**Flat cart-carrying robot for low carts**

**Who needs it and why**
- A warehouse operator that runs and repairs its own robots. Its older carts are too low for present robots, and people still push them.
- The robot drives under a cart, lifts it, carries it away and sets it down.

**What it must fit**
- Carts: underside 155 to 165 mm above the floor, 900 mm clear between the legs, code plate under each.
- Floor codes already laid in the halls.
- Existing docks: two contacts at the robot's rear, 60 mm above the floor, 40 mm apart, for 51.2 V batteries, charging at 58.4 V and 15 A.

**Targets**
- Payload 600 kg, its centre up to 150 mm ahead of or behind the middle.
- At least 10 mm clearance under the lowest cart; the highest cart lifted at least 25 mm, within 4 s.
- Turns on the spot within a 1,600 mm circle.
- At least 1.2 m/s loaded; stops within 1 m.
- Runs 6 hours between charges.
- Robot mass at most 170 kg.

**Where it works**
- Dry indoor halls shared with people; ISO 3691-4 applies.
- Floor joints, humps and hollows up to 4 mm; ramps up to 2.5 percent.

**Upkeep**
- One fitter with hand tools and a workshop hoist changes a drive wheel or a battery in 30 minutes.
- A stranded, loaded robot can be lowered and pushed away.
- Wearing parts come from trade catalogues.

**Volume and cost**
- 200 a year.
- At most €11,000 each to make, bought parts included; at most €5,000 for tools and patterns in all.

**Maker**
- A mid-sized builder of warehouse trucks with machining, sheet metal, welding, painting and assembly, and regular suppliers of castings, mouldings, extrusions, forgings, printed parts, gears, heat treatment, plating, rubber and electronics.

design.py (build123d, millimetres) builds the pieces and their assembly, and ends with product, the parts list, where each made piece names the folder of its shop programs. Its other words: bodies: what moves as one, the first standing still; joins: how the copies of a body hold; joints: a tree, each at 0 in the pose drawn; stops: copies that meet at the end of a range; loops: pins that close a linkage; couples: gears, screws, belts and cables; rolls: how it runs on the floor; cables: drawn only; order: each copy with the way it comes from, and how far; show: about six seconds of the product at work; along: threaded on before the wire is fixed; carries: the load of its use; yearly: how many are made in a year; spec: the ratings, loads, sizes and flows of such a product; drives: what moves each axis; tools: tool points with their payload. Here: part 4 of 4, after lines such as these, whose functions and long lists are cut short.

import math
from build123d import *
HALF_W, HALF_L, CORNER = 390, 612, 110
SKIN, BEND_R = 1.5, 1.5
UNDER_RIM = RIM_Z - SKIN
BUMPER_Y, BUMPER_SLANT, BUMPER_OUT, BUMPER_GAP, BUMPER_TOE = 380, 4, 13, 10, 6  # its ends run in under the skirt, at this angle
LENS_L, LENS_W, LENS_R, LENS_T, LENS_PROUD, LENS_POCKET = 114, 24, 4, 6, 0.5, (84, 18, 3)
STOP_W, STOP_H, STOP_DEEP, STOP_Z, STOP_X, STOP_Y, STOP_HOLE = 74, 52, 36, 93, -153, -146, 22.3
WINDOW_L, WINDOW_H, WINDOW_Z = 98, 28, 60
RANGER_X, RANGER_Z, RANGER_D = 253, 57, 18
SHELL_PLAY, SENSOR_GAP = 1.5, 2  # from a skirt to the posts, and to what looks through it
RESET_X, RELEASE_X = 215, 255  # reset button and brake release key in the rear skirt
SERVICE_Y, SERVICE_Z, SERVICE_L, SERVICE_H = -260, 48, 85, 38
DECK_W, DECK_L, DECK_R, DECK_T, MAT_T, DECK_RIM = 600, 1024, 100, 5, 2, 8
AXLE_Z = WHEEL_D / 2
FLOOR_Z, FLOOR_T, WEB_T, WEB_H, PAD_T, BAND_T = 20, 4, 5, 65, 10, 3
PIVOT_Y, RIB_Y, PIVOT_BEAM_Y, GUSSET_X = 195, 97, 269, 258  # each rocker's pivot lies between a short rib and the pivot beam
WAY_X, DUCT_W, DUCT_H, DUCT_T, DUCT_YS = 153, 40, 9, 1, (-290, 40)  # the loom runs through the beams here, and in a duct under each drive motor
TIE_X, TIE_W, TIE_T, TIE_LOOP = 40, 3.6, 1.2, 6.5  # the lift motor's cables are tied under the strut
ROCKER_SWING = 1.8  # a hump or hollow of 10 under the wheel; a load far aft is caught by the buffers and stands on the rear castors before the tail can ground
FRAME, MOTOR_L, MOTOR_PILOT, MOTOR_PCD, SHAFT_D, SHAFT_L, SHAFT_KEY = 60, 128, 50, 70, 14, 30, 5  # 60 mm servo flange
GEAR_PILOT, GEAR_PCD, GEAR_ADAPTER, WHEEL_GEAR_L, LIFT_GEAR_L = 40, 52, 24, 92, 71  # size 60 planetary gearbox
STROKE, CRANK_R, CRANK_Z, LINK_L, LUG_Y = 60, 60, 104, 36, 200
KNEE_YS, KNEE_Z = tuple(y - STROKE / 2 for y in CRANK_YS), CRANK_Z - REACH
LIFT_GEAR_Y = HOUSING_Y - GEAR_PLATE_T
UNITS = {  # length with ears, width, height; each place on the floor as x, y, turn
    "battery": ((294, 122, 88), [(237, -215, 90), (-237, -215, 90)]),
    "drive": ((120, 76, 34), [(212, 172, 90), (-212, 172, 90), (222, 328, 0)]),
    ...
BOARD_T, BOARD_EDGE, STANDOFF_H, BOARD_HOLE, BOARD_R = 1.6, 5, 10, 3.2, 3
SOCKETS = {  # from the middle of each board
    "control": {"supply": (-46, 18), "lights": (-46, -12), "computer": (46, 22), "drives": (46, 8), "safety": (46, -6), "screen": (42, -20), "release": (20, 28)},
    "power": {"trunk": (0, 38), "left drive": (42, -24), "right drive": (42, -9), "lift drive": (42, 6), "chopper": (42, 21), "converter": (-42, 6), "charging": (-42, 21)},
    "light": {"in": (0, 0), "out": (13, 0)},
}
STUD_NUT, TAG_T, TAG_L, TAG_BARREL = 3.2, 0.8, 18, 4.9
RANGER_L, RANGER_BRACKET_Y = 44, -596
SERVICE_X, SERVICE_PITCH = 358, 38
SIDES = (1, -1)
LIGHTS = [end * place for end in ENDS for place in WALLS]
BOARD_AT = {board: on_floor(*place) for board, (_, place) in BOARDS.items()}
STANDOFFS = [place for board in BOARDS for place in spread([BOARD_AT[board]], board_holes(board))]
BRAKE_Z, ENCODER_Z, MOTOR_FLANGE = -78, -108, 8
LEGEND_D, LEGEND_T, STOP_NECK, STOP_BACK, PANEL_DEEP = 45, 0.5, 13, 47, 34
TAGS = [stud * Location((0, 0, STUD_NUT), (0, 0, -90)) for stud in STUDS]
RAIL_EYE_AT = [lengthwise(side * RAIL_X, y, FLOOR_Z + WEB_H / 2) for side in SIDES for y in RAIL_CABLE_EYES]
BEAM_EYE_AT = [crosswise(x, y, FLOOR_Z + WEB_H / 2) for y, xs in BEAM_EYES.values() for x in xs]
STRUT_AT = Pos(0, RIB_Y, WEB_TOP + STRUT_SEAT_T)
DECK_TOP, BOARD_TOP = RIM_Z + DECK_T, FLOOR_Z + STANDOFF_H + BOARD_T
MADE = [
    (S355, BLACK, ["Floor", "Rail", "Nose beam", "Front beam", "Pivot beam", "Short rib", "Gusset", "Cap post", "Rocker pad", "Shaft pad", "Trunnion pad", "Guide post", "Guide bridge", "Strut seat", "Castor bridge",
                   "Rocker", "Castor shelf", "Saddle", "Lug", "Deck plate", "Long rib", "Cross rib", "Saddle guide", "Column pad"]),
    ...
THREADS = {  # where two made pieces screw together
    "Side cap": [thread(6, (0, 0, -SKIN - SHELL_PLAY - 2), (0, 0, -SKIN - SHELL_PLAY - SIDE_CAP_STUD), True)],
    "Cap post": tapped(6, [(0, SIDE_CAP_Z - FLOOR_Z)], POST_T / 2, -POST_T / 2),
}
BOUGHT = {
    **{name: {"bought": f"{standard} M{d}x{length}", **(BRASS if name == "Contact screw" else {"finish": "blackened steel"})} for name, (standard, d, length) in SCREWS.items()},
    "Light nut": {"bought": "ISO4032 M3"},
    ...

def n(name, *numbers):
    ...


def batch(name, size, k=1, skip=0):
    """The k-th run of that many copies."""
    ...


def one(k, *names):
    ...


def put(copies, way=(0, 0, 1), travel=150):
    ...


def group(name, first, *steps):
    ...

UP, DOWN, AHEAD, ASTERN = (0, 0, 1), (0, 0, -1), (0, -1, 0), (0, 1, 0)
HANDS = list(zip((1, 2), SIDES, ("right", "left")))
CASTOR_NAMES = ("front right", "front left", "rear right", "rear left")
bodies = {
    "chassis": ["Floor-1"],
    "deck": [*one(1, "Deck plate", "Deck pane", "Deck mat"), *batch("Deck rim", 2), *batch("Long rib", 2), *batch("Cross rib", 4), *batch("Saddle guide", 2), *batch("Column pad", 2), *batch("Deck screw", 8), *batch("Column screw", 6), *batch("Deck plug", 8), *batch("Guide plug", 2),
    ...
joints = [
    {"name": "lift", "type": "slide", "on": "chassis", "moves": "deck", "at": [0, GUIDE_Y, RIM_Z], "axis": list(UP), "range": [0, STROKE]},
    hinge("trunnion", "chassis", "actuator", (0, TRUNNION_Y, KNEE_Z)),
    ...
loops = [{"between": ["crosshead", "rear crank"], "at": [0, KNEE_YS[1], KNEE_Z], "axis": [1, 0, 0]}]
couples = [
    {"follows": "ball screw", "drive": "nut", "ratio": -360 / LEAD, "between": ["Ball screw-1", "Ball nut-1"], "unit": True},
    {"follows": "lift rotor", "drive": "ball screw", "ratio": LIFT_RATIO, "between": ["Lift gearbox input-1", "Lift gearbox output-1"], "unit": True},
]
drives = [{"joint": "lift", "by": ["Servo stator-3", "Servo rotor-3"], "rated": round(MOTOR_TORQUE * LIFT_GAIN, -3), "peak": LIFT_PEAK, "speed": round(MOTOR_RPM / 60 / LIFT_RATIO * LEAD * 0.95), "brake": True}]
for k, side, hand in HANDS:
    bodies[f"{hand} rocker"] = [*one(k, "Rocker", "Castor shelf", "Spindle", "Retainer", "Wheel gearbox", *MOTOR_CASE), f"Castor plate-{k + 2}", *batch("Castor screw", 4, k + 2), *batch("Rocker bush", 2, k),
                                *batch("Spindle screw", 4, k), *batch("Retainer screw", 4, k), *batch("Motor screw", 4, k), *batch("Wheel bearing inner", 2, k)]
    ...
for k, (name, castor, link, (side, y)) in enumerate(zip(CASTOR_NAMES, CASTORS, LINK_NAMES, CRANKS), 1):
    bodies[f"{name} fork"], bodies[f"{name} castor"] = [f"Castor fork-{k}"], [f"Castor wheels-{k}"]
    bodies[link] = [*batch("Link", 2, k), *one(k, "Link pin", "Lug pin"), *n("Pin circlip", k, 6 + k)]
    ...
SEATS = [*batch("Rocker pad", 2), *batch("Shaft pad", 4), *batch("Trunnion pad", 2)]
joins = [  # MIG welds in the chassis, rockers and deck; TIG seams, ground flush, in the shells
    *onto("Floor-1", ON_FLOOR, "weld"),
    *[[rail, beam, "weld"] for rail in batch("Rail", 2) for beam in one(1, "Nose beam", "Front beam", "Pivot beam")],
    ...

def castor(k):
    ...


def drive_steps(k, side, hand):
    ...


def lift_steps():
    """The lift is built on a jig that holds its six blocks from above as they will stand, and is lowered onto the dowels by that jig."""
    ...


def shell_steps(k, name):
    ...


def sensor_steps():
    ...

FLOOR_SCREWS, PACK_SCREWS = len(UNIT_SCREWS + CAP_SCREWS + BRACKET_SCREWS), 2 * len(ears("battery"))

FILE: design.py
order = [
    group("chassis", "Floor-1", put("Sump-1", DOWN, 20), put(SEATS[:6]), put([*SEATS[6:], *batch("Guide post", 2)]), put(batch("Rail", 2)), put(one(1, "Nose beam", "Front beam", "Pivot beam")), put(batch("Short rib", 2)),
          put(batch("Gusset", 2)), put([*batch("Castor bridge", 2), *batch("Strut seat", 2), *batch("Guide bridge", 2)]), put(batch("Cap post", 8)), put(batch("Wheel guard", 4)), put(batch("Bumper rail", 2)),
          put([*batch("Block dowel", 20), *batch("Guide bush", 2)]), put(batch("Oval grommet", len(BEAM_EYE_AT), skip=len(RAIL_EYE_AT)), AHEAD, 14), put(batch("Oval grommet", len(RAIL_EYE_AT)), (1, 0, 0), 14),
          *[step for k in (1, 2) for step in (put(castor(k), DOWN, 100), put(batch("Castor screw", 4, k), DOWN, 100))],
          put(batch("Rest post", 4)), put(batch("Post screw", 4), DOWN, 30)),
    {"put": ["@chassis"]},
    put([*batch("Rocker buffer", 4), *batch("Rest pad", 4), *batch("Cable duct", 2)]),  # the loom is laid now, with its plugs on
    put("Bumper-1", AHEAD, 260), put("Bumper-2", ASTERN, 260),
    *[step for hand in HANDS for step in (*drive_steps(*hand), put(f"@{hand[2]} drive"))],
    *sensor_steps(),
    put([*batch("Servo drive", 3), *batch("Limit switch", 2), *batch("Standoff", len(STANDOFFS)),
         *one(1, "Converter", "Computer", "Contactor", "Main fuse", "Charging diode", "Brake chopper", "Safety controller", "Junction box", "Speaker", "Reader stand")]),
    *[put(f"@{name}") for name in ("scanner 1", "scanner 2", "ranger 1", "ranger 2", "camera", "charger", "service")],
    put(batch("Unit screw", FLOOR_SCREWS - PACK_SCREWS, skip=PACK_SCREWS)),
    put("@hatch"), put(one(1, "Control board", "Power board")), put("Code reader-2"), put([*batch("Unit screw", 6, skip=FLOOR_SCREWS), *batch("Hood post", len(STANDOFFS))]),
    *lift_steps(), put(batch("Battery", 2)), put(batch("Unit screw", PACK_SCREWS)),
    shell_steps(1, "front shell"), put("@front shell"), shell_steps(2, "rear shell"), put("@rear shell"),  # their leads are plugged in afterwards, in the open well
    put(n("Side cap", 1, 2, 5, 6), (1, 0, 0), 30), put(n("Side cap", 3, 4, 7, 8), (-1, 0, 0), 30), put("Service cover-1", (1, 0, 0), 30),
    put(one(1, "Control hood", "Power hood")), put(batch("Board screw", len(STANDOFFS))),
    group("deck", "Deck plate-1", put(batch("Long rib", 2), DOWN, 30), put(batch("Cross rib", 4), DOWN, 30), put([*batch("Saddle guide", 2), *batch("Column pad", 2)], DOWN, 30), put("Deck rim-1", DOWN, 30), put("Deck rim-2", DOWN, 30),
          put("Deck pane-1", DOWN, 30), put("Deck mat-1", UP, 20), put(batch("Guide column", 2), DOWN, 30), put(batch("Column screw", 6), UP, 30)),
    put("@deck", UP, 130), put(batch("Deck screw", 8), UP, 30), put([*batch("Deck plug", 8), *batch("Guide plug", 2)], UP, 20),
]


def cable(d, finish, *points, end_on=None):
    """Straight runs between the points, with bends of 3.2 diameters where they are long enough; its last point may ride on another body."""
    points = [Vector(p) for p in points]
    ways = [(b - a).normalized() for a, b in zip(points, points[1:])]
    through = [(points[0], ways[0])]
    for before, corner, after, way_in, way_out in zip(points, points[1:], points[2:], ways, ways[1:]):
        room = min((corner - point).length * (0.9 if point in (points[0], points[-1]) else 0.49) for point in (before, after))
        cut = min(max(3.2 * d * math.tan(math.radians(way_in.get_angle(way_out)) / 2), 3), room)
        through += [(corner - way_in * cut, way_in), (corner + way_out * cut, way_out)]
    through = [["chassis", p, way] for p, way in through] + [[end_on or "chassis", points[-1], ways[-1]]]
    return {"d": d, "finish": finish, "through": [[body, [round(v, 1) for v in p], [round(v, 3) for v in way]] for body, p, way in through]}


def plug(board, socket, z):
    """From a board's socket up to z."""
    x, y, _ = (BOARD_AT[board] * Pos(*SOCKETS[board][socket])).position
    return [(x, y, BOARD_TOP), (x, y, z)]


def light_plug(k, socket, back=0):
    return tuple((LIGHTS[k] * Pos(*SOCKETS["light"][socket], -SKIN - LENS_T - BOARD_T - back)).position)


def from_top(unit, x, y, z):
    """From a terminal on top of a unit up to z."""
    return [(x, y, FLOOR_Z + UNITS[unit][0][2]), (x, y, z)]


def in_duct(x, d):
    """Forward through a duct, on the floor under the drive motor."""
    z = FLOOR_Z + DUCT_T + d / 2
    return [(x, DUCT_YS[1] + 10, z), (x, DUCT_YS[0] - 30, z)]


def lane(x, d):
    """Forward from the pivot beam, under the lift arms, and through the duct."""
    return [(x, PIVOT_BEAM_Y + 10, LANE_Z), (x, RIB_Y - 12, LANE_Z), *in_duct(x, d)]


# Supply rails
#   51.2 V, 20 Ah, 25 A rated, 70 A for a second: two packs in parallel, main fuse (40 A), contactor, a trunk of three single 4 mm2 cores, power board; a 20 A fuse and 2 x 2.5 mm2 for each servo drive.
#     The brake chopper, on a fuse of its own, takes what braking and lowering return when the packs are full or cut off: 22 A at 60 V, and 540 J in a loaded stop.
#   51.2 V standby, 5 A: from the main fuse past the contactor, in the same trunk, to the converter; the main switch wakes the right pack, and that the left one.
#   24 V, 5 A: converter, control board, and from there computer, safety controller, the drives' logic, screen and rear lights. The computer feeds the readers (Ethernet), the camera (USB) and the speaker.
#   Charging, 58.4 V, 15 A: rear contacts, their studs and ring terminals, diode, a 20 A fuse on the power board, trunk. The diode keeps the packs' voltage off the bare contacts.
# Each servo has a power cable (three phases, earth, brake) and an encoder cable to its own drive. CAN runs from the computer over the control board, the drives and the packs to the safety controller.
# Stop circuit (yellow leads; category 3, PL d, to ISO 3691-4): the safety controller alone decides, and neither computer nor control board lies in it.
#   Inputs, each with a lead and test pulses of its own: the OSSD pairs of both scanners, four stop buttons in two channels, both bumpers, the reset button, the release key and the contactor's mirror contact.
#     Those of the rear half are gathered in the junction box. The controller also feeds the scanners, and picks their fields by the speed that it reads from both wheel encoders.
#   Outputs: quick stop, safe torque off A and B, and the 24 V, 1 A of the three brakes, in one lead along the drives; and the contactor's coil.
#   Every stop is a ramp on the motors (SS1: 1.1 m/s2 from the limit of 1.2 m/s, 0.85 m/s2 from 1 m/s and below; 1.2 s and 0.65 m at most). Torque goes off and the brakes close at standstill, or at once if the speed leaves the ramp.
#   A scanner's stop leaves the contactor in. A button or bumper opens it after the ramp, and only the reset button closes it again. The lift runs only with both fields clear.
# Recovery: the key takes the control board's 24 V to the forced release of both wheel brakes or, while it is held, of the lift's, with torque off; the deck then sinks against the shorted windings.
#   It needs neither computer, controller nor contactor. With flat packs, a hand charger on the contacts feeds the converter.
# Limit switches, rangers and front lights end on the safety controller's standard terminals; the rear lights and the screen, on the control board.
# A cable of several cores is drawn as one lead without its plugs, and of the ties that bundle the harness only the lift motor's two are drawn
POWER, RETURN, MOTOR, SIGNAL, DATA, SAFE = "red rubber", "black rubber", "orange rubber", "grey rubber", "blue rubber", "yellow rubber"
CORE, LANE_Z, TIED_Z, STOP_WIRE_Z = 4.6, 46, STRUT_AT.position.Z - TIE_LOOP / 2, STOP_Z + 5
TRUNK_X, TRUNK_Y, _ = plug("power", "trunk", 0)[0]
RANGER_BACK = RANGER_L + SKIN + SENSOR_GAP - HALF_L
LIFT_POWER_Y, LIFT_SIGNAL_Y = (LIFT_GEAR_Y - LIFT_GEAR_L + z for z in (BRAKE_Z + 14, (ENCODER_Z - MOTOR_L) / 2))  # the lift motor's sockets
cables = [
    *[cable(8, POWER, (side * 176, -296, 97), (side * 122, -296, 97), (side * 122, -366, 97), *from_top("fuse", side * 8, -392, 97)[::-1]) for side in SIDES],  # packs to the main fuse
    cable(CORE, POWER, *from_top("fuse", -19, -405, 72), (-98, -420, 72), (-98, -453, 72)),  # fuse to contactor
    *[cable(CORE, finish, (TRUNK_X + pin, TRUNK_Y, BOARD_TOP), (TRUNK_X + pin, TRUNK_Y, 74 - pin / 2), (x, TRUNK_Y - 5, 76 - pin / 5), (x, 312, 75), (x, 268, 56), (x, 236, LANE_Z), (x, RIB_Y - 12, LANE_Z), *in_duct(x, CORE),
            (x, -356, LANE_Z), *tail) for finish, pin, x, tail in (  # trunk: standby, return and switched
        (POWER, -10, -141, [(-141, -405, 50), (-70, -405, 50), (-50, -388, 40), (-26, -388, 40)]),
        (RETURN, 0, -147, [(-147, -411, 50), (-70, -411, 50), (-50, -400, 40), (-26, -400, 40)]),
        (POWER, 10, -153, [(-153, -380, LANE_Z), (-147, -420, 50), (-104, -420, 50), (-104, -453, 50)]))],
    cable(6, POWER, *plug("power", "left drive", 64), (-208, 270, 60), (-208, 245, 46), (-208, 220, 46)),  # power board to the drives
    cable(6, POWER, *plug("power", "right drive", 58), (-114, 309, 57), (-70, 284, 57), (70, 284, 57), (114, 308, 57), (160, 308, 62), (204, 280, 62), (204, 245, 46), (204, 220, 46)),
    cable(6, POWER, *plug("power", "lift drive", 58), (-116, 320, 48), (-70, 290, 46), (70, 290, 46), (114, 320, 46), (174, 320, 46)),
    cable(6, POWER, *plug("power", "chopper", 58), (-142, 358, 56), (-146, 400, 48), (-116, 400, 48)),
    cable(5, POWER, *plug("power", "converter", 66), (-230, 337, 66), (-135, 337, 66), (-131, 376, 34), (-133, 496, 34), (-166, 500, 40), (-166, 525, 40)),  # converter
    cable(5, POWER, (-147, 570, 42), (-112, 570, 42), (-74, 548, 60), (-84, 488, 64), *plug("control", "supply", 64)[::-1]),
    *[cable(3.6, finish, tuple(tag.position), (tag.position.X, tag.position.Y, z), (x, y + 6, z), *from_top("diode", x, y - 18, z)[::-1])  # charging
      for finish, tag, x, y, z in ((POWER, TAGS[0] * Pos(TAG_L, 0, 2), -110, 556, 93), (RETURN, TAGS[1] * Pos(TAG_L, 0, 2), -100, 548, 98))],
    cable(6, POWER, *from_top("diode", -88, 530, 66), (-100, 482, 57), (-152, 478, 57), (-152, 420, 64), (-152, 352, 66), (-226, 350, 66), *plug("power", "charging", 66)[::-1]),
    *[cable(d, finish, (side * x, 124, 46), (side * x, 76, 57), (side * x, 70, 105), (side * socket, 35, 105), (side * socket, 35, AXLE_Z + rise), end_on=f"{hand} rocker")
      for _, side, hand in HANDS for d, finish, x, socket, rise in ((6, MOTOR, 225, 199, 11), (4, SIGNAL, 203, 145, 8))],
    cable(6, MOTOR, *from_top("drive", 200, 301, 99), (100, 272, 99), (30, 235, 99), (30, 190, 84), (TIE_X, 134, 80), (TIE_X, 112, TIED_Z), (TIE_X, 66, TIED_Z),
          (TIE_X, LIFT_POWER_Y + 57, 104), (0, LIFT_POWER_Y + 39, 124), (0, LIFT_POWER_Y, 122), (0, LIFT_POWER_Y, KNEE_Z + 40), end_on="actuator"),
    cable(4, SIGNAL, *from_top("drive", 215, 315, 106), (100, 280, 106), (-30, 240, 100), (-30, 190, 84),
          (-TIE_X, 134, 80), (-TIE_X, 112, TIED_Z), (-TIE_X, 66, TIED_Z),
          (-TIE_X, LIFT_SIGNAL_Y + 61, 104), (0, LIFT_SIGNAL_Y + 31, 120), (0, LIFT_SIGNAL_Y, 118), (0, LIFT_SIGNAL_Y, KNEE_Z + 38), end_on="actuator"),
    cable(5, SIGNAL, *plug("control", "drives", 58), (112, 478, 56), (148, 474, 56), (148, 420, 60), (148, 348, 50), (174, 348, 50)),  # logic feed, CAN and forced release, along the drives
    cable(5, SIGNAL, (226, 290, 50), (226, 220, 50)),
    cable(5, SIGNAL, (192, 220, 44), (192, 242, 44), (192, 242, 90), (-192, 242, 90), (-192, 242, 44), (-192, 220, 44)),
    cable(4, SIGNAL, *from_top("drive", -236, 140, 90), (-250, 110, 112), (-250, 50, 118), (-250, -35, 118), (-250, -60, 100), (-250, -80, 100)),  # CAN to the packs, and on
    cable(4, SIGNAL, (-176, -316, 104), (-135, -316, 105), (-112, -359, 105), (112, -359, 105), (135, -316, 105), (176, -316, 104)),
    cable(4, SIGNAL, (186, -350, 102), (186, -445, 104), *from_top("safety", 106, -445, 104)[::-1]),
    cable(5, DATA, *plug("control", "computer", 64), (112, 490, 56), (154, 490, 50), (154, 524, 50)),  # computer
    cable(5, POWER, *plug("control", "safety", 54), (80, 468, 48), (134, 470, 46), (134, 430, 30), (143.5, 320, 30), *lane(143.5, 5), (143.5, -352, 106), (143.5, -403, 106), *from_top("safety", 106, -403, 106)[::-1]),
    cable(6.5, SAFE, (114, 400, 46), (150, 400, 46), (150, 350, 34), (150, 316, 34), *lane(150, 6.5), (150, -352, 106), (150, -417, 106), *from_top("safety", 106, -417, 106)[::-1]),  # junction box to the controller
    cable(6, SAFE, (215, 124, 44), (215, 84, 44), *in_duct(168, 6), (168, -352, 106), (168, -431, 106), *from_top("safety", 106, -431, 106)[::-1]),  # controller to the drives
    cable(6, SAFE, (216, 220, 44), (216, 290, 44)),
    cable(6, SAFE, (180, 220, 44), (180, 252, 44), (180, 252, 90), (-180, 252, 90), (-180, 252, 44), (-180, 220, 44)),
    *[cable(4, DATA, (x + 14, 524, 28), (x + 14, 500, 26), (x - 9, 470, 23), (x - 9, 400, 23), (x - 5, 320, 23), *lane(x, 4), *tail) for x, tail in (
        (138, [(138, -352, 106), (138, -385, 106), (0, -385, 108), (0, -439, 108)]),  # floor code reader
        (156, [(156, -356, LANE_Z), (156, -385, LANE_Z), (130, -420, LANE_Z), (130, -490, LANE_Z), (146, -510, LANE_Z), (146, -545, LANE_Z), (0, -552, WINDOW_Z), (0, -582.5, WINDOW_Z)]),  # depth camera
        (161, [(161, -356, LANE_Z), (161, -387, LANE_Z), (135, -422, LANE_Z), (135, -488, LANE_Z), (160, -522, 52), (185, -548, 69), (262, -572, 69), (283, -550, 69)]))],  # front scanner
    cable(4, DATA, (146, 592, 44), (64, 592, 44), (56, 564, 40), (-50, 560, 30), (-130, 596, 56), (-262, 572, 69), (-283, 550, 69)),  # rear scanner
    cable(5, SAFE, *from_top("safety", 106, -473, 104), (140, -476, 102), (140, -530, 96), (175, -540, 76), (262, -572, 76), (283, -550, 76)),  # the scanners' supply and OSSD pairs
    cable(5, SAFE, *from_top("junction", 90, 446, 88), (76, 530, 88), (30, 540, 72), (-70, 552, 72), (-130, 594, 70), (-262, 572, 76), (-283, 550, 76)),
    cable(4, DATA, *from_top("computer", 186, 531, 110), (100, 480, 110), (10, 450, 102), (10, 420, 102)),  # cart code reader
    cable(4, SIGNAL, *plug("control", "screen", 72), (75, 452, 72), (75, 440, 108), (78, 366, 108), (150, 358, 108), (280, 335, 108), (325, 300, 104), (335, 250, 70), (353, 240, 67)),  # screen
    cable(4, SAFE, *from_top("safety", 80, -445, 104), (56, -458, 104), (56, -528, 100), (-100, -537.5, STOP_WIRE_Z), (-139, -537.5, STOP_WIRE_Z)),  # stop buttons
    cable(4, SAFE, *from_top("safety", 106, -459, 99), (262, -459, 99), (310, -380, STOP_WIRE_Z), (315.5, -190, STOP_WIRE_Z), (315.5, -160, STOP_WIRE_Z)),
    cable(4, SAFE, *from_top("junction", 106, 446, STOP_WIRE_Z), (106, 537.5, STOP_WIRE_Z), (139, 537.5, STOP_WIRE_Z)),
    cable(4, SAFE, *from_top("junction", 90, 382, 98), (60, 362, 98), (-150, 362, 98), (-270, 250, 100), (-315.5, 200, STOP_WIRE_Z), (-315.5, 160, STOP_WIRE_Z)),
    *[cable(4, SAFE, *from_top("junction", 106, y, 100), (way, y + 22, 102), (way, 510, 102), (x, 520, STOP_Z), (x, HALF_L - PANEL_DEEP, STOP_Z)) for x, y, way in ((RESET_X, 414, 136), (RELEASE_X - 5, 382, 144))],  # reset and key
    cable(4, SIGNAL, *plug("control", "release", 72), (50, 490, 72), (88, 492, 76), (108, 512, 92), (RELEASE_X - 20, 516, 78), (RELEASE_X + 5, 540, STOP_Z), (RELEASE_X + 5, HALF_L - PANEL_DEEP, STOP_Z)),
    cable(4, SAFE, *from_top("safety", 80, -431, 96), (54, -416, 92), (40, -416, 62), (-60, -416, 62), (-82, -430, 62), (-82, -453, 62)),  # contactor's coil and mirror contact
    cable(3, SAFE, *from_top("safety", 80, -487, 96), (80, -530, 94), (80, -566, 26), (80, -HALF_L, 26)),  # bumpers
    cable(3, SAFE, *from_top("junction", 90, 414, 80), (98, 434, 82), (98, 520, 78), (80, 598, 52), (80, 598, 26), (80, HALF_L, 26)),
    cable(4, SIGNAL, *from_top("safety", 80, -459, 96), (64, -482, 96), (64, -530, 92), (30, -534, RANGER_Z), (-RANGER_X, -534, RANGER_Z), (-RANGER_X, RANGER_BACK, RANGER_Z)),  # rangers
    cable(4, SIGNAL, *from_top("safety", 106, -487, 98), (112, -530, 96), (125, -534, 34), (215, -532, 34), (RANGER_X, -534, RANGER_Z), (RANGER_X, RANGER_BACK, RANGER_Z)),
    *[cable(1.3, finish, (146, y, 38), (114, y, 38)) for finish, y in ((POWER, 566), (RETURN, 569))],  # speaker
    cable(3, SIGNAL, *from_top("safety", 80, -473, 107), light_plug(0, "in", 28), light_plug(0, "in")),  # lights, each pair in a chain
    cable(3, SIGNAL, light_plug(0, "out"), light_plug(0, "out", 20), (230, -520, 106), (295, -460, 106), light_plug(1, "in", 25), light_plug(1, "in")),
    cable(3, SIGNAL, *plug("control", "lights", 70), (-84, 462, 74), (-112, 520, 104), light_plug(2, "in", 28), light_plug(2, "in")),
    cable(3, SIGNAL, light_plug(2, "out"), light_plug(2, "out", 20), (-230, 520, 112), (-296, 455, 113), light_plug(3, "in", 25), light_plug(3, "in")),
    cable(3, SIGNAL, *from_top("limit", 64, -316, 111), *from_top("safety", 82, -403, 111)[::-1]),  # limit switches
    cable(3, SIGNAL, *from_top("limit", 52, -196, 76), (42, -220, 74), (40, -292, 74), (40, -312, 111), *from_top("safety", 76, -417, 111)[::-1]),
    cable(4, SIGNAL, (SERVICE_X - PANEL_DEEP, SERVICE_Y - SERVICE_PITCH / 2, SERVICE_Z), (298, SERVICE_Y - SERVICE_PITCH / 2, SERVICE_Z)),  # main switch
    cable(4, DATA, (SERVICE_X - PANEL_DEEP, SERVICE_Y + SERVICE_PITCH / 2, SERVICE_Z), (307, SERVICE_Y + SERVICE_PITCH / 2, SERVICE_Z), (306, -110, SERVICE_Z), (302, -66, 60), (280, -58, 116), (270, 60, 116),
          (270, 120, 104), (270, 350, 100), (140, 374, 74), (140, 508, 72), *from_top("computer", 170, 531, 74)[::-1]),  # service socket
    *[cable(2, RETURN, *points, *from_top("computer", x, 545, 108)[::-1]) for x, points in (  # aerials
        (200, [(35, 558, UNDER_RIM), (35, 558, 114), (120, 522, 114), (180, 518, 114)]),
        (232, [(-35, -558, UNDER_RIM), (-35, -558, 114), (60, -520, 112), (180, -400, 112), (182, 380, 112), (160, 400, 112), (160, 505, 112)]))],
]

product = {
    "name": "Ultra-low latent lifting mobile robot, 600 kg",
    "yearly": 200,
    "pieces": {**{name: {"folder": name.lower().replace(" ", "_"), "material": material, "finish": finish, **({"threads": THREADS[name]} if name in THREADS else {})} for material, finish, names in MADE for name in names}, **BOUGHT},
    "bodies": bodies,
    "joins": joins,
    "joints": joints,
    "loops": loops,
    "couples": couples,
    "stops": [{"joint": "lift", "at": 0, "between": ["Deck plate-1", "Rest pad-1"]}, {"joint": "lift", "at": STROKE, "between": ["Ball nut-1", "Stop washer-1"]},
              *[{"joint": f"{hand} rocker", "at": way * ROCKER_SWING, "between": [f"Rocker-{k}", f"Rocker buffer-{2 * k - (way < 0)}"]} for k, _, hand in HANDS for way in SIDES]],
    "drives": drives,
    "tools": [{"on": "Deck mat-1", "at": [0, 0, DECK_TOP + MAT_T], "payload_kg": 600}],
    "carries": [{"on": ["Deck mat-1"], "newtons": 5900}],
    "rolls": {"along": list(AHEAD), "wheels": [*[[f"{hand} wheel", f"Tyre-{k}"] for k, _, hand in HANDS], *[[f"{name} castor", f"Castor wheels-{k}"] for k, name in enumerate(CASTOR_NAMES, 1)]]},
    "cables": cables,
    "order": order,
    "show": [{"light": True, "move": {"roll": 400}, "seconds": 1.6}, {"move": {"lift": STROKE}, "seconds": 2.6}, {"move": {"roll": 0}, "seconds": 1.6}, {"move": {"lift": 0}, "seconds": 2.6}],
    "spec": {"size": [2 * (HALF_L + BUMPER_OUT), 2 * (HALF_W + BUMPER_OUT), DECK_TOP + MAT_T], "grams": 148000, "volts": 51.2, "run_hours": 6},
}
